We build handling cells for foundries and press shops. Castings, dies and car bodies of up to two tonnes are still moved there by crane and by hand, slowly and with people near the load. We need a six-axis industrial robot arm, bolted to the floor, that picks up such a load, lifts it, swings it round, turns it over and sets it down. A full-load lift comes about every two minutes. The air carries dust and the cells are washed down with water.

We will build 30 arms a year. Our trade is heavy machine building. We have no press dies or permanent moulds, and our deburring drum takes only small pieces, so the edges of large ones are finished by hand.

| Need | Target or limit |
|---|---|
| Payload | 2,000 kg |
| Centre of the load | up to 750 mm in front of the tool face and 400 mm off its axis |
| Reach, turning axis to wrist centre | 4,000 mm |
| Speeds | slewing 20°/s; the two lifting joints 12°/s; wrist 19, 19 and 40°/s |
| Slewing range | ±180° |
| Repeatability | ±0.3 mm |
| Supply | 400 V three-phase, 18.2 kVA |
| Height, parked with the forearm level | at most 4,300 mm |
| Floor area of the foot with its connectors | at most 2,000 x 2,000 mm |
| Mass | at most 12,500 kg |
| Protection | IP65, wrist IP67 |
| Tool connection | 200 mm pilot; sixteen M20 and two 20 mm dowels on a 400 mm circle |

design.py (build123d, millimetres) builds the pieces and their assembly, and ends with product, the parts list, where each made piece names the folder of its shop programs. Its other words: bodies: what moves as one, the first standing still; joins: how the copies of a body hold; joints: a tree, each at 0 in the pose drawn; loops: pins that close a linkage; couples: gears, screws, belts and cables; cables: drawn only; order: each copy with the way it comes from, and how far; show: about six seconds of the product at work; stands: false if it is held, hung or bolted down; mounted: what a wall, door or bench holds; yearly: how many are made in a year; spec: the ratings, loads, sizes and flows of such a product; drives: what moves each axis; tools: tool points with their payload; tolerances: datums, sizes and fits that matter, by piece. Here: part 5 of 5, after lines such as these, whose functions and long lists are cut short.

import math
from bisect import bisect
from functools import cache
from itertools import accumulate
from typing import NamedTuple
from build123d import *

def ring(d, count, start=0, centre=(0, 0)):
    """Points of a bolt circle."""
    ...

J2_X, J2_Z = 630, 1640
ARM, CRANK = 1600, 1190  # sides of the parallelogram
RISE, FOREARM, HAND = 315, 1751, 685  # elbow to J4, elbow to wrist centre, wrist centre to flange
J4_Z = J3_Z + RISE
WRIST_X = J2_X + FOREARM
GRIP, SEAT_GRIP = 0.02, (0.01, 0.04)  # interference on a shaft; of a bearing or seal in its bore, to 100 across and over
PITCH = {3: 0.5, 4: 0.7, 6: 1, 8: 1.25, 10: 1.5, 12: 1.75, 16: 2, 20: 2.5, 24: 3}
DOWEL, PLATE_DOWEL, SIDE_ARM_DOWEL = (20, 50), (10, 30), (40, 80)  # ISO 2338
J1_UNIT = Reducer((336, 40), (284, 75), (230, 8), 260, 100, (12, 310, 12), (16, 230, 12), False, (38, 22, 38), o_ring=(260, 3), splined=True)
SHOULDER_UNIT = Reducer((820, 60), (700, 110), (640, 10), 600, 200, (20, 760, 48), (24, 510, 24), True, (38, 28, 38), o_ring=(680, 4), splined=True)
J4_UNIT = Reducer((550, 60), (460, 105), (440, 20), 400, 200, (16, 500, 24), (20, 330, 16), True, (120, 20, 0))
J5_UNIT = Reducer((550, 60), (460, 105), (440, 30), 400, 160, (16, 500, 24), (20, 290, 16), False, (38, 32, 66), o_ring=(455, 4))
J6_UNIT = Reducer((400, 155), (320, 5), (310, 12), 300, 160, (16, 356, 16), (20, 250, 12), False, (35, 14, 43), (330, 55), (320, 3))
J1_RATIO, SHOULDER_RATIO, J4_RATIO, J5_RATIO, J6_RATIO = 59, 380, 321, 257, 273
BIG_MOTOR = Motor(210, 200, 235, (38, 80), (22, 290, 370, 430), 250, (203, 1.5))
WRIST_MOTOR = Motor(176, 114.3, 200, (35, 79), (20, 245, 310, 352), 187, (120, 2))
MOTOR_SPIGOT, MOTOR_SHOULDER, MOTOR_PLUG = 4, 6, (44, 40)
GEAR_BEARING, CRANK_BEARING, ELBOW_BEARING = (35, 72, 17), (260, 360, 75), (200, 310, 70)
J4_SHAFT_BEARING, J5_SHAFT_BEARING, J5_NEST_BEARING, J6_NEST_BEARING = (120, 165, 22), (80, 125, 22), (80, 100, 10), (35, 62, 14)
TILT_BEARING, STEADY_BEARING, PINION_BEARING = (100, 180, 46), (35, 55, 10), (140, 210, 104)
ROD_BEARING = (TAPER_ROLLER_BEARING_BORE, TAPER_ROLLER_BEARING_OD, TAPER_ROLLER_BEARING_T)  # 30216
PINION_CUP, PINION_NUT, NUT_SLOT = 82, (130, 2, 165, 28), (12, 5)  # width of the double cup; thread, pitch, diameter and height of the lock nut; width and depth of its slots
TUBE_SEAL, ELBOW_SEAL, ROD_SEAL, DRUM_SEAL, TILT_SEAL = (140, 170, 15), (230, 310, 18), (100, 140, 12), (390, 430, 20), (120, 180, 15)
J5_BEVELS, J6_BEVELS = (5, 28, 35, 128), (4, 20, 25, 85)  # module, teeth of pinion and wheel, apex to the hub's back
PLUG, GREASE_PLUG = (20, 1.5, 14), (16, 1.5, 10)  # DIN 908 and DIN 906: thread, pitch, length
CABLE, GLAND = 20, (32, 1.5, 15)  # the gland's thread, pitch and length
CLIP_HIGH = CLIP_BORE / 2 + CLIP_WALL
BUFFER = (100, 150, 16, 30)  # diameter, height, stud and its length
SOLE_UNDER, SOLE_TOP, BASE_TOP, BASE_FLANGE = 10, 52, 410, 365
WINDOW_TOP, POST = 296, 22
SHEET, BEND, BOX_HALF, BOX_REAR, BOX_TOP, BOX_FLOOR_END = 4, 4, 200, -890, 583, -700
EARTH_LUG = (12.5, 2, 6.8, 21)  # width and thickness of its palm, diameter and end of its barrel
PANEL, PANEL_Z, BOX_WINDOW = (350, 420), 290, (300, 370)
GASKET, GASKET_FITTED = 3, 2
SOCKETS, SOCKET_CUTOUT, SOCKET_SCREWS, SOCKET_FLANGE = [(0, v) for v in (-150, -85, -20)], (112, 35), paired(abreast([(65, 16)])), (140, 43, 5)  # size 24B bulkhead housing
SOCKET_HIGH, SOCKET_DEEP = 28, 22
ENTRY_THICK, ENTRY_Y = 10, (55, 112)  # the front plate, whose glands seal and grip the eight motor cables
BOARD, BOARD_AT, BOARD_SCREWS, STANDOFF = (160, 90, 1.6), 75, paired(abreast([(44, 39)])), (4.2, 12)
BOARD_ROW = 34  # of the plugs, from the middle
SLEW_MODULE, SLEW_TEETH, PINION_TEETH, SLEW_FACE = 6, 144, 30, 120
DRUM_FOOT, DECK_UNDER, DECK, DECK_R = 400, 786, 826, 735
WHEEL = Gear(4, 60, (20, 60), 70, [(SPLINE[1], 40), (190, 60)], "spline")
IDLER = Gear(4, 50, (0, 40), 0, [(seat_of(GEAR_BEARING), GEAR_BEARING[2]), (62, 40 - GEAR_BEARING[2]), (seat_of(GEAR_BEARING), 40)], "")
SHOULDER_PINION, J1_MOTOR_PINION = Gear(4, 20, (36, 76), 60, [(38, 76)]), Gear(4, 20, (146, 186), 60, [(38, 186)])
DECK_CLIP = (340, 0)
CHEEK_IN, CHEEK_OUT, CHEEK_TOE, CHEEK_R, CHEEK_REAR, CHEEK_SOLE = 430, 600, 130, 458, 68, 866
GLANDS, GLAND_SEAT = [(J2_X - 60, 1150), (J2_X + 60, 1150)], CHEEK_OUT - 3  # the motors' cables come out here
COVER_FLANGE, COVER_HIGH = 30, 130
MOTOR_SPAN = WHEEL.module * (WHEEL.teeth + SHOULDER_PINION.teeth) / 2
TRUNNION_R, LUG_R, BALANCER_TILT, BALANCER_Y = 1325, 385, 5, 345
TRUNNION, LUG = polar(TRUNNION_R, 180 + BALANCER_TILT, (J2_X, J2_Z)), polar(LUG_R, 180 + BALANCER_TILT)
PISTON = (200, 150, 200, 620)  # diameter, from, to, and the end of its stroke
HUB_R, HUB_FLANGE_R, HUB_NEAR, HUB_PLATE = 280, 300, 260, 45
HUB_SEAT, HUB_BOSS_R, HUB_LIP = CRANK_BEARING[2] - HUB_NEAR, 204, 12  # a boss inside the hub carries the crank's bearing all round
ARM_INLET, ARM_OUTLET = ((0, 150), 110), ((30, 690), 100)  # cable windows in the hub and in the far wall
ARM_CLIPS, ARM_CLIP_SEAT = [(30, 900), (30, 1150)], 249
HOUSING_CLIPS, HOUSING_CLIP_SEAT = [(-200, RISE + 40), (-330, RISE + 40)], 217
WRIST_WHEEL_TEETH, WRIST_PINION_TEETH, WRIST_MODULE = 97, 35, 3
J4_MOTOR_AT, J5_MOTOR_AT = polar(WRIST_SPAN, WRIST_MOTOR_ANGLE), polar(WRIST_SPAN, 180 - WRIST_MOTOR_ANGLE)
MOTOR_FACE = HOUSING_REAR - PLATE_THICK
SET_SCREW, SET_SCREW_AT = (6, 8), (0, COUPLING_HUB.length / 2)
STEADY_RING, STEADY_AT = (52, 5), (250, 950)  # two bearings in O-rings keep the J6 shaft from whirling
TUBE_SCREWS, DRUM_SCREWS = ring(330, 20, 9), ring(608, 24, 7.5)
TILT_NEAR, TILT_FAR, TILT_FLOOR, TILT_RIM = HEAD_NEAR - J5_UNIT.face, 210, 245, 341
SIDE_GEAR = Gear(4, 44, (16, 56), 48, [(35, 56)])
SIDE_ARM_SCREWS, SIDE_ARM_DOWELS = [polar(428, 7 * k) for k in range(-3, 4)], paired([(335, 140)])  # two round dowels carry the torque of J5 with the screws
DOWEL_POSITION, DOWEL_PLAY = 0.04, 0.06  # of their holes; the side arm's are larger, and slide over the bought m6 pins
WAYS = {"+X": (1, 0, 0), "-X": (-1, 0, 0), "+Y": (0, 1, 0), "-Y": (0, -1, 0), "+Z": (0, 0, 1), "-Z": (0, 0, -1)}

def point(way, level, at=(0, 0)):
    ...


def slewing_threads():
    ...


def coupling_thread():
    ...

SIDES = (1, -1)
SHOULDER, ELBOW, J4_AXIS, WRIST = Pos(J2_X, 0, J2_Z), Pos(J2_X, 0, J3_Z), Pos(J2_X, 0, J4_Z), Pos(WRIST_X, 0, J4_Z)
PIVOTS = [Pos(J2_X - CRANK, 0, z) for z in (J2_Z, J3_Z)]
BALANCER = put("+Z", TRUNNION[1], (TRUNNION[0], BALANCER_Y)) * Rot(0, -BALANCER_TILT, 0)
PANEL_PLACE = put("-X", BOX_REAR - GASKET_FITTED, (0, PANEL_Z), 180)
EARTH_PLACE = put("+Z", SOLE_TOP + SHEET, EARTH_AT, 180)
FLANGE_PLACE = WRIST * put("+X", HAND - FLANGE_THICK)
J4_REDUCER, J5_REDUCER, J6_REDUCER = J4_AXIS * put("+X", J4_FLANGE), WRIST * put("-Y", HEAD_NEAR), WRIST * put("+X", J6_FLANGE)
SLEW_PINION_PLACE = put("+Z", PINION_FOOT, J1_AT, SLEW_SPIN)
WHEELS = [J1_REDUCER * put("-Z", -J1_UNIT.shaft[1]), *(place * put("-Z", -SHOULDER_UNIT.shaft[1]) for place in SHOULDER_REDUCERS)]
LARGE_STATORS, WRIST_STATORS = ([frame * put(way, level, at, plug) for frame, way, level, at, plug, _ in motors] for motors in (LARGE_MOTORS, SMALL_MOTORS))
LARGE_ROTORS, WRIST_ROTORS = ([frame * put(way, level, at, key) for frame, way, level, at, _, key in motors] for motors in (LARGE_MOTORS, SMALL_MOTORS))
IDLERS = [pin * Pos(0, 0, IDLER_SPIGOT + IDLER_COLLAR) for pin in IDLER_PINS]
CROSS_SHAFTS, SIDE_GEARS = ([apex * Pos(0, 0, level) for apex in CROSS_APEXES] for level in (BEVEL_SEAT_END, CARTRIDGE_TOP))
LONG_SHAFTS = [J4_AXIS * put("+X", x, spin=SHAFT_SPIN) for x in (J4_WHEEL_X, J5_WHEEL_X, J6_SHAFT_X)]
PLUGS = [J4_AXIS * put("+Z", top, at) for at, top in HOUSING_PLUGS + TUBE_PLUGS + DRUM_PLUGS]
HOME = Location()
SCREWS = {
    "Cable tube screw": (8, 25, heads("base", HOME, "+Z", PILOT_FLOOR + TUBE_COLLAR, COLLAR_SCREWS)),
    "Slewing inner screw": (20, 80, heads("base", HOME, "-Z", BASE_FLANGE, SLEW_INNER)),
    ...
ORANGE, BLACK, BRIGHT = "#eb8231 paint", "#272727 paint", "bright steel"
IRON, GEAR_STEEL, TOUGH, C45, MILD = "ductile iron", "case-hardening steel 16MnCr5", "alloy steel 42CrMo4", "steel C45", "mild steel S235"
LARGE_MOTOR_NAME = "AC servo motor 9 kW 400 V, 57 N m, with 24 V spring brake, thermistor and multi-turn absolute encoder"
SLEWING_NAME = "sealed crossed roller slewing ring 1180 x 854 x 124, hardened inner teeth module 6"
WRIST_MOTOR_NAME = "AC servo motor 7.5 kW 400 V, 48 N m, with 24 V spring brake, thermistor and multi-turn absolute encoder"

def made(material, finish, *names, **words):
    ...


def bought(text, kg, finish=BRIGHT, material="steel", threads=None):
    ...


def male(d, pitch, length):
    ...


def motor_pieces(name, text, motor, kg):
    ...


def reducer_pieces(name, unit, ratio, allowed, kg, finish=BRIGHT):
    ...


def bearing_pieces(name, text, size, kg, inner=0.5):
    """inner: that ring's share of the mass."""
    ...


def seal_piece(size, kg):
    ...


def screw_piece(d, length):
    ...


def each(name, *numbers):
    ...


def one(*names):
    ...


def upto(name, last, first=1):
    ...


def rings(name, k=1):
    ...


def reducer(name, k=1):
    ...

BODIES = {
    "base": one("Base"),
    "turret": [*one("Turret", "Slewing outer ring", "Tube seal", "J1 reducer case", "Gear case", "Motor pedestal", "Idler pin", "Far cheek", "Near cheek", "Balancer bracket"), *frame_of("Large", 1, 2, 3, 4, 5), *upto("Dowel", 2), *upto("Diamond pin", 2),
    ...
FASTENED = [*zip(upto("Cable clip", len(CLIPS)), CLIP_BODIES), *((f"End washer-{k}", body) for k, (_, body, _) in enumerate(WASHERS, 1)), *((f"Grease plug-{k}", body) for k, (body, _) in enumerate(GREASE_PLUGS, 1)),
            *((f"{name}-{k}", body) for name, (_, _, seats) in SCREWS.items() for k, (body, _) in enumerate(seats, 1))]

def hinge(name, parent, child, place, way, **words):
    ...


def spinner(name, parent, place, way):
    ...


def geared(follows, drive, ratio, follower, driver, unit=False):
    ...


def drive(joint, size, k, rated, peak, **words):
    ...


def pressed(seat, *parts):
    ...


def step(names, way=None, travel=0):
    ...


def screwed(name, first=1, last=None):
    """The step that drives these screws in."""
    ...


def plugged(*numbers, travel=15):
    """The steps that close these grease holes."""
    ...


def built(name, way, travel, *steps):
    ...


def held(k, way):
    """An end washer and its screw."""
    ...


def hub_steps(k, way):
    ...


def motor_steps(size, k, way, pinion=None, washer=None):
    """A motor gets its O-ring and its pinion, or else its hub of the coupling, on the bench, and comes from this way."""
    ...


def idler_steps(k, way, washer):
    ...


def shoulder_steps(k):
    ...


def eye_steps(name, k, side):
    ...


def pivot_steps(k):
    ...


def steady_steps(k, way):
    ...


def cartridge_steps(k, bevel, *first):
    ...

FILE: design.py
UPPER_ARM_STEPS = [
    step("Elbow housing-1"), *eye_steps("Elbow", 1, 1), *eye_steps("Elbow", 2, -1),
    *built("J4 shaft", "-X", 1800, step("J4 shaft-1"), step(rings("J4"), "-X", 110), step("Key-1", "-Y", 20), step("J4 wheel-1", "-X", 90), step(rings("J5 nest", 2), "+X", 20)), step("Key-2", "-Y", 20),
    step("Forearm tube-1", "+X", 760), screwed("Tube screw"),
    *built("drum", "+X", 300, step("Forearm drum-1"), step(reducer("J4"), "-X", 400), screwed("J4 case screw"), step("Drum seal-1", "+X", 40), step("Wrist body-1", "+X", 140),
           screwed("J4 drive screw"), step(rings("J5 front"), "+X", 440)),
    screwed("Drum screw", 1, len(DRUM_SCREWS) // 2), screwed("Drum screw", len(DRUM_SCREWS) // 2 + 1),
    *built("J5 shaft", "-X", 2400, step("J5 shaft-1"), step(rings("J5 nest"), "-X", 60), step("Key-3", "-Y", 20), step("J5 wheel-1", "-X", 60)), step("Key-4", "-Y", 200),
    *built("J6 shaft", "-X", 2400, step("J6 shaft-1"), *steady_steps(1, "-X"), *steady_steps(2, "+X"), step(rings("J6", 1), "-X", 70), step("Coupling shim-1", "-X", 60), step("Key-5", "-Y", 20),
           *hub_steps(1, "-X"), step("Coupling spider-1", "-X", 30)),
    step(rings("J6", 2), "+X", 400), step("Key-6", "-Y", 200), step("J5 bevel pinion-1", "+X", 420), step("J6 bevel pinion-1", "+X", 380), step("Window cover-1", "+X", 30), screwed("Window screw"), *plugged(8, 9),
    step("Tilt bearing outer-1", "+Y", 100), step("Tilt seal-1", "+Y", 30),
    *built("J5 reducer", "-Y", 140, step(reducer("J5")), step("J5 O-ring-1", "+Y", 110), step("J5 bevel wheel-1", "+Y", 90), *held(15, "+Y")), screwed("J5 case screw"),
    step("Tilting housing-1", "+X", 520), *cartridge_steps(1, "J6 bevel wheel-1", step("Tilt bearing inner-1", "-Y", 90), step("Tilt circlip-1", "-Y", 40)),
    *idler_steps(2, "+Y", 12), *cartridge_steps(2, "J6 bevel pinion-2"), step("Side cover-1", "+Y", 20), screwed("Side cover screw"), *plugged(10, 11, 12),
    step(upto("Side arm dowel", 2), "-Y", 50), step("Side arm-1", "-Y", 50), screwed("Side arm screw"),
    *built("J6 reducer", "+X", 100, step(reducer("J6")), step("J6 O-ring-1", "-X", 70), step("J6 bevel wheel-2", "-X", 70), *held(16, "-X")), screwed("J6 case screw"), step("Tool flange-1", "+X", 30), screwed("Flange screw"),
    step(one("Plate dowel", "Plate diamond pin"), "-X", 25), step("Motor plate-1", "-X", 240), screwed("Motor plate screw"), *motor_steps("Wrist", 3, "-X"),
    *motor_steps("Wrist", 1, "-X", "J4 pinion-1", 9), *motor_steps("Wrist", 2, "-X", "J5 pinion-1", 10),
    *plugged(13), *plugged(14, travel=50), step(upto("Inspection plug", len(PLUGS)), "+Z", 25)]

ORDER = [
    step("Base-1"), step("Cable tube-1", "+Z", 50), screwed("Cable tube screw"),
    *built("turret", "+Z", 500, step("Turret-1"), step(one("Slewing inner ring", "Slewing outer ring"), "-Z", 130), screwed("Slewing outer screw")), screwed("Slewing inner screw"), step("Tube seal-1", "+Z", 60),
    *built("slew pinion", "+Z", 450, step("Slew pinion-1"), step(rings("Pinion"), "+Z", 140), step("Pinion nut-1", "+Z", 35)), step("Bearing retainer-1", "+Z", 220), screwed("Retainer screw"),
    *built("J1 reducer", "+Z", 300, step(reducer("J1")), step("Pinion stub-1", "-Z", 30), screwed("Slew pinion screw")),
    step("J1 O-ring-1", "+Z", 80), step("Gear case-1", "+Z", 80), screwed("Gear case screw"), step("Input wheel-1", "+Z", 100), *held(1, "+Z"), *idler_steps(1, "+Z", 11),
    step("Motor pedestal-1", "+Z", 30), screwed("Pedestal screw"), *plugged(1, 2, 3), *motor_steps("Large", 1, "+Z", "J1 pinion-1", 4),
    step(upto("Stop buffer", 2), "+Z", 40), step(upto("Dowel", 2) + upto("Diamond pin", 2), "+Z", 40), step("Far cheek-1", "+Z", 60), step("Near cheek-1", "+Z", 60), step("Balancer bracket-1", "+Z", 60), screwed("Foot screw"),
    step(one("Balancer cylinder", "Balancer rod"), "+Z", 500), step("Balancer pin-1", "-Y", 110), step("Balancer pin-2", "+Y", 110), screwed("Balancer pin screw", 1, 4), screwed("Balancer pin screw", 5, 8),
    *built("arm and crank", "+Z", 800, step("Lower arm-1"), screwed("Plate seat screw"), step(rings("Crank"), "-Y", 90),
           *built("crank", "-Y", 100, step("Crank-1"), *built("rod", "+Z", 420, step("Rod-1"), *(s for k, side in enumerate(SIDES * 2, 1) for s in eye_steps("Rod", k, side))), *pivot_steps(1))),
    *shoulder_steps(1), *shoulder_steps(2), step("Lug pin-1", "-Y", 165), screwed("Balancer pin screw", 9),
    *built("upper arm", "+Z", 500, *UPPER_ARM_STEPS), step("Elbow shaft-1", "-Y", 640), step("Elbow cap-1", "+Y", 180), screwed("Elbow cap screw"), *pivot_steps(2),
    *(step(slab, "-X", 40) for slab in upto("Thick weight", 3) + one("Thin weight")), screwed("Weight screw"),
    step(each("Cable gland", 1, 2), "+Y", 25), step(each("Cable gland", 3, 4), "-Y", 25), step("Cable clip-1", "+Z", 20), screwed("Clip screw", 1, 1), step(upto("Cable clip", 5, 2), "+Y", 20), screwed("Clip screw", 2),
    *built("box", "-X", 300, step("Box back-1"), step("Box front-1", "+X", 40), step("Box roof-1", "+X", 140), step("Box side-1", "+Y", 60), step("Box side-2", "-Y", 60), step(upto("Cable gland", 12, 5), "+X", 25)),
    screwed("Box screw"), *({"put": [copy], "path": [[0, 0, 90], [-200, 0, 0]]} for copy in one("Earth lug", "Earth screw")), step("Panel gasket-1", "-X", 60),
    *built("panel", "-X", 60, step("Socket panel-1"), step(upto("Standoff", 4), "-X", 20), step(upto("Socket", 3), "-X", 30), screwed("Socket screw"),
           step("Brake board-1", "+X", 20), screwed("Board screw")), screwed("Panel screw")]

# Supply, all from the control cabinet (18.2 kVA, three-phase 400 V), which also holds the eight servo drives:
#   motor power   0 to 400 V three-phase, 22 A rated and 60 A peak for each motor, on 4 x 4 mm2
#   brakes        24 V, 1 A for each motor, from the drives' brake outputs through two contactors, on 2 x 1 mm2
#   encoders      5 V, 0.2 A for each motor, on a screened pair; the thermistor is read through the encoder
#   release       24 V, 8 A, fused, through a station beyond the arm's reach and the top socket to the brake board; the station's six buttons free one axis each, in timed pulses
#   earth         10 mm2 from the lower socket to a screw of its own in the base, on bare metal; the fourth core earths each motor and its link
# Each motor has one hybrid cable with these cores from the lower or the middle socket. The two-channel stop circuit in the cabinet
# takes the torque off all drives and opens both brake contactors. The cell on the brake board keeps the encoders' turn counts.
LANES, BUNDLE = ring(72, 8, 22.5), ring(24, 3, 90)
CABLE_FINISH, SOCKET_BACK = "#eb8231 plastic", BOX_REAR - GASKET_FITTED - SHEET + SOCKET_DEEP


def way_point(body, place, at, heading):
    return [body, list((place * Pos(at)).position), list(Plane(place * Plane((0, 0, 0), z_dir=heading).location).z_dir)]


def cable(d, finish, *legs):
    """Each leg: its body, its frame, and points with their headings."""
    return {"d": d, "finish": finish, "through": [way_point(body, place, at, heading) for body, place, *points in legs for at, heading in points]}


AHEAD, BACK, UP, DOWN = WAYS["+X"], WAYS["-X"], WAYS["+Z"], WAYS["-Z"]


def trunk(lane):
    """From a socket through its gland and a rear window of the base, and up the tube, in which the cables twist."""
    u, v = LANES[lane]
    y, z, high = math.copysign(ENTRY_Y[abs(v) > CABLE], v), PANEL_Z + SOCKETS[u < 0][1], WINDOW_TOP + CABLE / 2 + (CABLE + 1) * (u < 0)
    return (("base", HOME, ((SOCKET_BACK, 1.2 * v, z), AHEAD), ((BOX_FLOOR_END - 20, y, z), AHEAD), ((BOX_FLOOR_END + 60, y, z), AHEAD), ((-260, v, high), AHEAD), ((u - 68, v, high), AHEAD), ((u, v, high + 68), UP)),
            ("turret", HOME, ((u, v, DECK + 50), UP)))


def j1_cable():
    plug = BIG_MOTOR.square / 2 + MOTOR_PLUG[1] / 2
    return cable(CABLE, CABLE_FINISH, *trunk(4), ("turret", HOME, ((-130, -130, 1020), (-1, -2, 0.2)), ((-235, -370, 1025), (-1, -2, 0))),
                 ("turret", LARGE_STATORS[0], ((plug + 12, 0, -50), DOWN), ((plug, 0, MOTOR_PLUG[0] / 2 - BIG_MOTOR.plug), DOWN)))


def shoulder_cable(lane, side, k):
    (x, z), plug_x, plug_z = GLANDS[k], J2_X + (2 * k - 1) * MOTOR_SPAN, J2_Z - BIG_MOTOR.square / 2 - MOTOR_PLUG[1] / 2
    return cable(CABLE, CABLE_FINISH, *trunk(lane), ("turret", HOME, ((110, side * (90 - 30 * k), 1020 + 25 * k), (1, 0.2 * side, 0.2)), ((x - 130, side * (190 - 60 * k), z - 50), (1, 0.8 * side, 0.3)),
                 ((x, side * (CHEEK_OUT - 150), z), (0, side, 0)), ((x, side * (GLAND_SEAT + 35), z), (0, side, 0)), (((x + plug_x) / 2, side * 775, z + 180), (0.3 * (2 * k - 1), 0.2 * side, 1)),
                 ((plug_x, side * (CHEEK_OUT + COVER_HIGH + BIG_MOTOR.plug - MOTOR_PLUG[0] / 2), plug_z), (0, side, 0))))


def wrist_cable(lane, k):
    """Under the hub in a loop that is slack enough for all of J2, up inside the lower arm, over the elbow's axis on the far side and back to a motor."""
    (a, b), (inlet, _), (outlet, _), top = BUNDLE[k], ARM_INLET, ARM_OUTLET, J4_MOTOR_AT[1] + WRIST_MOTOR.square / 2 + MOTOR_PLUG[1] / 2
    plug, r = MOTOR_FACE - WRIST_MOTOR.plug, MOTOR_PLUG[0] / 2
    ends = [[((plug + 30, 266, top - 120), (-0.9, 0, 1)), ((plug - 42, 110, top), (0, -1, 0)), ((plug - 8, J5_MOTOR_AT[0] + r, top), (0.3, -1, 0))],
            [((plug + 80, 232, -10), (-1, -0.2, -0.5)), ((plug, r, -WRIST_MOTOR.square / 2 - MOTOR_PLUG[1] / 2), (0, -1, 0))],
            [((plug + 70, 240, top - 100), (-0.7, 0, 1)), ((plug, J4_MOTOR_AT[0] + r, top), (0, -1, 0))]][k]
    return cable(CABLE, CABLE_FINISH, *trunk(lane),
                 ("turret", HOME, ((130, 1.5 * a, 965 + b), AHEAD), ((DECK_CLIP[0] - 15, a, DECK + CLIP_HIGH + b), AHEAD), ((DECK_CLIP[0] + 15, a, DECK + CLIP_HIGH + b), AHEAD),
                  ((620, 60 + a, 920 + b), (1, 0.3, 0.4)), ((775 - b, 110 + a, 1100), (0, 0.2, 1))),
                 ("lower arm", SHOULDER, ((inlet[0] - b, inlet[1] + a, -HUB_R - 10), UP), ((inlet[0] - b, inlet[1] + a, -HUB_R + 60), UP), ((outlet[0] + a, 130 + b, outlet[1] - 200), UP),
                  ((outlet[0] + a, 242 + 0.7 * b, outlet[1] - 0.7 * b), (0, 1, 1)), ((outlet[0] + a, ARM_CLIP_SEAT + CLIP_HIGH + 12 + b, outlet[1] + 100), UP),
                  *(((x + a, ARM_CLIP_SEAT + CLIP_HIGH + b, z + along), UP) for x, z in ARM_CLIPS for along in (-15, 15)), ((a, 385 + b, ARM - 210), (0, 0.3, 1))),
                 ("upper arm", ELBOW, ((a - 10, 390 + b, 200), (0, -0.3, 1)), *(((x + along, HOUSING_CLIP_SEAT + CLIP_HIGH + b, z + a), BACK) for x, z in HOUSING_CLIPS for along in (15, -15))),
                 ("upper arm", J4_AXIS, *ends))


def board_lead(k):
    """From the board's main plug: the brake lines and the encoders' backup to the lower and the middle socket, and the release station's lines from the top one."""
    top, v, row = SHEET - STANDOFF[1] - BOARD[2], SOCKETS[k][1] + 10, BOARD_AT - BOARD_ROW
    u, deep = (0, -12, 20)[k], 45 + 0.3 * (row - v)
    return cable(6, "black plastic", ("base", PANEL_PLACE, ((u * (k == 2), v, SHEET - SOCKET_DEEP), DOWN), ((u, (v + row) / 2, -deep), (0, 1, 0)), ((u, row, top), UP)))


def earth_lead():
    _, _, d, end = EARTH_LUG
    return cable(6, "#9acd32 plastic", ("base", HOME, ((SOCKET_BACK, 0, PANEL_Z + SOCKETS[0][1] - 10), AHEAD)), ("base", EARTH_PLACE, ((end, 0, d / 2), BACK)))


CABLES = [j1_cable(), shoulder_cable(2, 1, 0), shoulder_cable(3, 1, 1), shoulder_cable(6, -1, 0), shoulder_cable(5, -1, 1), wrist_cable(0, 0), wrist_cable(7, 1), wrist_cable(1, 2),
          earth_lead(), *(board_lead(k) for k in range(len(SOCKETS)))]


product = {
    "name": "Heavy-payload six-axis robot arm, 2,000 kg",
    "yearly": 30,
    "pieces": {
        **made(IRON, BLACK, "Base", "Crank"),
        **made(IRON, ORANGE, "Turret", "Gear case", "Motor pedestal", "Far cheek", "Near cheek", "Shoulder cover", "Balancer bracket", "Lower arm", "Rod", "Elbow housing", "Forearm tube", "Forearm drum", "Wrist body",
               "Tilting housing", "Side arm"),
        **made(GEAR_STEEL, BRIGHT, "Input wheel", "Idler", "J1 pinion", "Shoulder pinion", "J4 pinion", "J5 pinion", "J4 wheel", "J5 wheel", "Side gear"),
        **made(TOUGH, BRIGHT, "Slew pinion", "Pinion stub", "Idler pin", "Balancer pin", "Lug pin", "Rod pin", "Cross shaft", "J4 shaft", "J5 shaft", "J6 shaft"),
        **made(TOUGH, ORANGE, "Elbow shaft", "Elbow cap", inside="blackened steel"),
        **made(C45, BRIGHT, "Cable tube", "End washer", "Cartridge", "Steady sleeve", "Bearing retainer"),
        **made(C45, ORANGE, "Pin sleeve", "Pivot cap", "Window cover", "Tool flange"),
        **made(MILD, ORANGE, "Motor plate", "Side cover"),
        **made(MILD, BLACK, "Thick weight", "Thin weight", "Box back", "Box roof", "Box front", "Box side", "Socket panel"),
        **made("foam", "black rubber", "Panel gasket"),  # closed-cell EPDM
        **made("FR4", "green", "Brake board"),
        "Slewing inner ring": bought(SLEWING_NAME, 235, threads=slewing_threads().threads()),
        "Slewing outer ring": bought(SLEWING_NAME, 140),
        **motor_pieces("Large", LARGE_MOTOR_NAME, BIG_MOTOR, (48, 20, 10, 2)),
        **motor_pieces("Wrist", WRIST_MOTOR_NAME, WRIST_MOTOR, (28, 12, 6, 1.5)),
        **reducer_pieces("J1", J1_UNIT, J1_RATIO, 7000, (28, 30, 2)),
        **reducer_pieces("Shoulder", SHOULDER_UNIT, SHOULDER_RATIO, 105000, (198, 320, 4)),
        **reducer_pieces("J4", J4_UNIT, J4_RATIO, 30000, (85, 120, 5)),
        **reducer_pieces("J5", J5_UNIT, J5_RATIO, 30000, (110, 120, 4), ORANGE),
        **reducer_pieces("J6", J6_UNIT, J6_RATIO, 9000, (68, 64, 3), ORANGE),
        **{f"{name} bevel {part}": bought("spiral bevel reducer set, lapped, module {}, {} and {} teeth".format(*bevels), kg)
           for name, bevels, weights in (("J5", J5_BEVELS, (2.3, 4.1)), ("J6", J6_BEVELS, (0.7, 1))) for part, kg in zip(("pinion", "wheel"), weights)},
        "Balancer cylinder": bought("hydro-pneumatic balancer cylinder with two nitrogen bottles, 140 kN, stroke 420", 215, "grey paint"),
        "Balancer rod": bought("hydro-pneumatic balancer cylinder with two nitrogen bottles, 140 kN, stroke 420", 35, "chrome"),
        **bearing_pieces("Gear", "ball bearing 6207", GEAR_BEARING, 0.29),

        **bearing_pieces("Crank", "spherical roller bearing 23952, greased and sealed", CRANK_BEARING, 23.5, inner=0.7),
        **bearing_pieces("Rod", "taper roller bearing 30216", ROD_BEARING, 1.6),
        **bearing_pieces("Elbow", "taper roller bearing 32040", ELBOW_BEARING, 19),
        **bearing_pieces("J4", "ball bearing 61924-2RS", J4_SHAFT_BEARING, 1.2),
        **bearing_pieces("J5 nest", "ball bearing 61816-2RS C3", J5_NEST_BEARING, 0.15),
        **bearing_pieces("J5 front", "ball bearing 6016-2RS", J5_SHAFT_BEARING, 0.85),
        **bearing_pieces("J6", "ball bearing 6007-2RS C3", J6_NEST_BEARING, 0.16),
        **bearing_pieces("Steady", "ball bearing 61907-2RS", STEADY_BEARING, 0.08),
        **bearing_pieces("Tilt", "cylindrical roller bearing NU 2220, separable", TILT_BEARING, 4.8, inner=0.25),
        **bearing_pieces("Pinion", "double row taper roller bearing 352028, preset, greased and sealed", PINION_BEARING, 11.5),
        "Pinion nut": bought("slotted lock nut M{}x{} with locking screw, {} x {}".format(*PINION_NUT), 1.7, threads=[{**male(*PINION_NUT[:2], -PINION_NUT[3])[0], "male": False}]),
        "Tilt circlip": bought("shaft circlip DIN 471 100 x 3, groove 96.5 x 3.15", 0.051, "blackened spring steel", "spring steel"),
        "Coupling": bought("jaw coupling hub size 24, steel, long, bore 35 with keyway", 0.6, threads=coupling_thread().threads()),
        "Coupling spider": bought("backlash-free spider for jaw coupling size 24, polyurethane 98 Shore A, 60 N m rated, 120 N m peak", 0.02, "red plastic", "TPU"),
        "Coupling shim": bought("shim ring 35 x 45 x 1, steel, DIN 988", 0.005),
        "Tube seal": seal_piece(TUBE_SEAL, 0.13), "Rod seal": seal_piece(ROD_SEAL, 0.1), "Elbow seal": seal_piece(ELBOW_SEAL, 0.6), "Drum seal": seal_piece(DRUM_SEAL, 0.7), "Tilt seal": seal_piece(TILT_SEAL, 0.2),
        **{f"{name} O-ring": {"bought": "ORING {}x{}".format(*size)} for name, size in (("Large", BIG_MOTOR.o_ring), ("Wrist", WRIST_MOTOR.o_ring), ("J1", J1_UNIT.o_ring), ("Shoulder", SHOULDER_UNIT.o_ring),
                                                                                         ("J5", J5_UNIT.o_ring), ("J6", J6_UNIT.o_ring), ("Steady", STEADY_RING))},
        "Key": bought("parallel key DIN6885 A 10 x 8 x 32, steel C45", 0.019, material=C45),
        "Set screw": {"bought": "ISO4026 M{}x{}".format(*SET_SCREW)},
        **{name: {"bought": "ISO2338 {}x{}".format(*size)} for name, size in (("Dowel", DOWEL), ("Plate dowel", PLATE_DOWEL), ("Side arm dowel", SIDE_ARM_DOWEL))},
        **{name: bought("diamond locating pin {} x {}, hardened and ground, shank m6, head f7".format(*size), kg) for name, size, kg in (("Diamond pin", DOWEL, 0.1), ("Plate diamond pin", PLATE_DOWEL, 0.015))},
        "Inspection plug": bought("screw plug DIN908 M20x1.5, steel, hexagon socket 10", 0.042, ORANGE, MILD, male(*PLUG)),
        "Grease plug": bought("taper screw plug DIN906 M16x1.5, steel, hexagon socket 8", 0.012, ORANGE, MILD, male(*GREASE_PLUG)),
        "Earth lug": bought("bare ring terminal 10 mm2, M8", 0.0034, "tin", "copper, tinned"),
        "Stop buffer": bought("cellular polyurethane stop buffer 100 x 150 with stud M16", 0.9, "#eb8231 plastic", "TPU", male(BUFFER[2], PITCH[BUFFER[2]], BUFFER[3])),
        "Cable gland": bought("split cable gland M32 x 1.5 for 20 mm, IP67", 0.04, "#eb8231 plastic", "PA6", male(*GLAND)),
        "Cable clip": bought("rubber-lined steel hose clip for 45 mm, with foot for M8", 0.04, "zinc steel"),
        "Socket": bought("heavy-duty bulkhead socket size 24B, keyed, six modules, 70 A 690 V", 0.45, "dark grey paint", "aluminium"),
        "Standoff": {"bought": f"STANDOFF M3x{STANDOFF[1]}"},
        **{name: screw_piece(d, length) for name, (d, length, _) in SCREWS.items()},
    },
    # All screws are class 12.9, tightened to torque with a medium thread locker. Plugs, and screws that end in a gear case or the box, get thread sealant,
    # and the joint faces of gear cases and pivots that have no O-ring get liquid gasket. None of these, nor the grease, is drawn or listed
    "bodies": {body: members + [copy for copy, owner in FASTENED if owner == body] for body, members in BODIES.items()},
    # Bearings, and the gears that end screws hold, have a light fit; the wheels and bevels on the wrist's long shafts and cross shafts are shrunk on over their keys.
    # The bevels are shimmed to their backlash; the shims are left out
    "joins": [
        *pressed("Turret-1", "Tube seal-1", "Pinion bearing outer-1", *upto("Dowel", 2), *upto("Diamond pin", 2)), *pressed("Tilting housing-1", *upto("Side arm dowel", 2)),
        *(join for k in (1, 2) for join in (*pressed(f"Idler pin-{k}", *each("Gear bearing inner", 2 * k - 1, 2 * k)), *pressed(f"Idler-{k}", *each("Gear bearing outer", 2 * k - 1, 2 * k)),
                                            *pressed(f"Cartridge-{k}", *each("Gear bearing outer", 2 * k + 3, 2 * k + 4)), *pressed(f"Cross shaft-{k}", f"Side gear-{k}", *each("Gear bearing inner", 2 * k + 3, 2 * k + 4)))),
        *pressed("Cross shaft-1", "J6 bevel wheel-1"), *pressed("Cross shaft-2", "J6 bevel pinion-2"),
        *pressed("Lower arm-1", "Crank bearing outer-1"), *pressed("Rod-1", *upto("Rod bearing outer", 4), *upto("Rod seal", 4)),
        *pressed("Elbow housing-1", *one("J4 bearing outer", "Plate dowel", "Plate diamond pin"), *upto("Elbow bearing outer", 2), *upto("Elbow seal", 2)), *pressed("Forearm drum-1", "Drum seal-1"),
        *pressed("Wrist body-1", *one("J5 front bearing outer", "Tilt bearing outer", "Tilt seal")),
        *pressed("Cartridge-1", "Tilt bearing inner-1"), ["Tilt circlip-1", "Cartridge-1", "snap"], *pressed("Slew pinion-1", "Pinion bearing inner-1"),
        *pressed("J4 shaft-1", *one("J4 wheel", "J4 reducer input", "J4 bearing inner"), *upto("J5 nest bearing outer", 2)),
        *pressed("J5 shaft-1", *one("J5 wheel", "J5 bevel pinion", "J5 front bearing inner"), *upto("J5 nest bearing inner", 2), *upto("J6 bearing outer", 2), *upto("Steady O-ring", 2)),
        *(join for k in (1, 2) for join in pressed(f"Steady sleeve-{k}", f"Steady bearing outer-{k}", f"Steady O-ring-{k}")),
        *pressed("J6 shaft-1", "J6 bevel pinion-1", *upto("J6 bearing inner", 2), *upto("Steady bearing inner", 2)),
        *pressed("Socket panel-1", *upto("Standoff", 4)),
        ["Box roof-1", "Box back-1", "weld"], *([wall, shell, "weld"] for wall in (*upto("Box side", 2), "Box front-1") for shell in one("Box back", "Box roof")),
        *([side, "Box front-1", "weld"] for side in upto("Box side", 2)),
    ],
    # The holes of both round dowels of the side arm are bored to position, so that the two bear alike. The crank's spigot slides in its bearing.
    "tolerances": {**{name: {"features": [{"at": list(point(way, level, at)), "size": "H7", "position": DOWEL_POSITION} for at in SIDE_ARM_DOWELS]}
                      for name, way, level in (("Side arm", "Z", SIDE_ARM_DOWEL[1] / 4), ("Tilting housing", "Y", TILT_NEAR + SIDE_ARM_DOWEL[1] / 4))},
                   "Crank": {"features": [{"at": [(CRANK_BEARING[0] - GRIP) / 2, HUB_SEAT - CRANK_BEARING[2] / 2, 0], "size": "h7"}]}},
    "joints": [
        hinge("J1", "base", "turret", Pos(0, 0, BASE_TOP), "+Z", range=[-180, 180]),
        # The controller keeps J3 minus J2 between -72 and 68, so that the parallelogram never folds flat; "after" stands for that limit
        hinge("J2", "turret", "lower arm", SHOULDER, "+Y", range=[-50, 85], after={"J3": 14}),
        hinge("J3", "turret", "crank", SHOULDER, "+Y", range=[-20, 120], after={"J2": 52}),
        hinge("elbow", "lower arm", "upper arm", ELBOW, "+Y"),
        hinge("rod pivot", "crank", "rod", PIVOTS[0], "+Y"),
        hinge("J4", "upper arm", "wrist", WRIST, "+X", range=[-360, 360]),
        hinge("J5", "wrist", "tilt", WRIST, "+Y", range=[-115, 115]),
        hinge("J6", "tilt", "flange", FLANGE_PLACE, "+X", range=[-360, 360]),
        hinge("trunnion", "turret", "balancer", BALANCER, "+Y"),
        {"name": "stroke", "type": "slide", "on": "balancer", "moves": "balancer rod", "at": list(BALANCER.position), "axis": list(Plane(BALANCER).x_dir), "range": [-2, PISTON[3] - PISTON[2]]},
        spinner("slew pinion", "turret", SLEW_PINION_PLACE, "+Z"), spinner("J1 input", "turret", WHEELS[0], "+Z"), spinner("J1 idler", "turret", IDLERS[0], "+Z"), spinner("J1 rotor", "turret", LARGE_ROTORS[0], "+Z"),
        spinner("J2 input", "turret", WHEELS[1], "+Y"), spinner("J3 input", "turret", WHEELS[2], "+Y"),
        *(spinner(name, "turret", place, "+Y") for name, place in zip(("J2 rotor A", "J2 rotor B", "J3 rotor A", "J3 rotor B"), LARGE_ROTORS[1:])),
        *(spinner(name, "upper arm", place, "+X") for name, place in zip(("J4 shaft", "J5 shaft", "J6 shaft", "J4 rotor", "J5 rotor"), LONG_SHAFTS + WRIST_ROTORS)),
        spinner("J5 input", "wrist", J5_REDUCER, "+Y"), spinner("J6 input", "tilt", J6_REDUCER, "+X"),
        spinner("cross shaft", "tilt", CROSS_SHAFTS[0], "+Y"), spinner("side idler", "tilt", IDLERS[1], "+Y"), spinner("side shaft", "tilt", CROSS_SHAFTS[1], "+Y"),
    ],
    "loops": [{"between": ["rod", "upper arm"], "at": list(PIVOTS[1].position), "axis": [0, 1, 0]},
              {"between": ["balancer rod", "lower arm"], "at": [J2_X + LUG[0], BALANCER_Y, J2_Z + LUG[1]], "axis": [0, 1, 0]}],
    # The J5 shaft also turns with J4, and the J6 shaft with J4 and J5, which the controller takes out; each couple gives its own axis only.
    # The bevel pairs are bought as lapped sets without a housing, and stand as units
    "couples": [
        geared("slew pinion", "J1", -SLEW_TEETH / PINION_TEETH, "Slew pinion-1", "Slewing inner ring-1"),
        geared("J1 input", "slew pinion", J1_RATIO, "J1 reducer input-1", "J1 reducer output-1", unit=True),
        geared("J1 idler", "J1 input", -WHEEL.teeth / IDLER.teeth, "Idler-1", "Input wheel-1"),
        geared("J1 rotor", "J1 idler", -IDLER.teeth / J1_MOTOR_PINION.teeth, "J1 pinion-1", "Idler-1"),
        *(geared(f"J{k + 1} input", f"J{k + 1}", SHOULDER_RATIO, f"Shoulder reducer input-{k}", f"Shoulder reducer output-{k}", unit=True) for k in (1, 2)),
        *(geared(f"J{k + 1} rotor {letter}", f"J{k + 1} input", -WHEEL.teeth / SHOULDER_PINION.teeth, f"Shoulder pinion-{2 * k - 1 + m}", f"Input wheel-{k + 1}") for k in (1, 2) for m, letter in enumerate("AB")),
        geared("J4 shaft", "J4", J4_RATIO, "J4 reducer input-1", "J4 reducer output-1", unit=True),
        geared("J5 input", "J5", J5_RATIO, "J5 reducer input-1", "J5 reducer output-1", unit=True),
        geared("J5 shaft", "J5 input", -J5_BEVELS[2] / J5_BEVELS[1], "J5 bevel pinion-1", "J5 bevel wheel-1", unit=True),
        *(geared(f"{name} rotor", f"{name} shaft", -WRIST_WHEEL_TEETH / WRIST_PINION_TEETH, f"{name} pinion-1", f"{name} wheel-1") for name in ("J4", "J5")),
        geared("J6 input", "J6", J6_RATIO, "J6 reducer input-1", "J6 reducer output-1", unit=True),
        geared("side shaft", "J6 input", -J6_BEVELS[2] / J6_BEVELS[1], "J6 bevel pinion-2", "J6 bevel wheel-2", unit=True),
        geared("side idler", "side shaft", -SIDE_GEAR.teeth / IDLER.teeth, "Idler-2", "Side gear-2"),
        geared("cross shaft", "side idler", -IDLER.teeth / SIDE_GEAR.teeth, "Side gear-1", "Idler-2"),
        geared("J6 shaft", "cross shaft", J6_BEVELS[2] / J6_BEVELS[1], "J6 bevel pinion-1", "J6 bevel wheel-1", unit=True),
    ],
    # Overall ratios: J1 850, J2 and J3 1,140, J4 and J5 890, J6 427. The reducers limit the ratings; those of J1 to J3 are estimates
    # The peaks are about twice what the reducers allow at start and stop, and stand for an emergency stop only
    # Within the parallelogram's limit, weight and payload ask 79 kN m of J2, less what the balancer takes, and 55 kN m of J3.
    # J2 and J3 have two motors each, which share the torque, and name the first; J6 turns with J4 as well as J5
    "drives": [drive("J1", "Large", 1, 30000, 70000), drive("J2", "Large", 2, 100000, 200000), drive("J3", "Large", 4, 100000, 200000),
               drive("J4", "Wrist", 1, 29380, 58000), drive("J5", "Wrist", 2, 29380, 58000, **{"with": "J4"}), drive("J6", "Wrist", 3, 8815, 17600, **{"with": "J5"})],
    "tools": [{"on": "Tool flange-1", "at": [WRIST_X + HAND, 0, J4_Z], "payload_kg": 2000}],
    "cables": CABLES,
    "order": ORDER,
    "show": [{"move": {"J1": -35, "J2": 48, "J3": 50, "J5": 40, "J6": 90}, "seconds": 2},
             {"move": {"J2": 5, "J3": -5, "J5": 95}, "seconds": 1.5},
             {"move": {"J1": 70, "J2": -22, "J3": -15, "J4": 90, "J5": 50, "J6": -180}, "seconds": 2},
             {"move": {"J1": 0, "J2": 0, "J3": 0, "J4": 0, "J5": 0, "J6": 0}, "seconds": 1.5}],
    "stands": False,
    "mounted": ["Base-1"],
    "spec": {"size": [None, None, 3875], "grams": 11_350_000, "volts": 400, "watts": 18200, "ip": 65, "mates": [["Tool flange-1", "PCD 400"]],
             "loads": [{"on": "Tool flange-1", "newtons": 19600, "way": [0, 0, -1], "at": [WRIST_X + HAND, 0, J4_Z]}]},
}
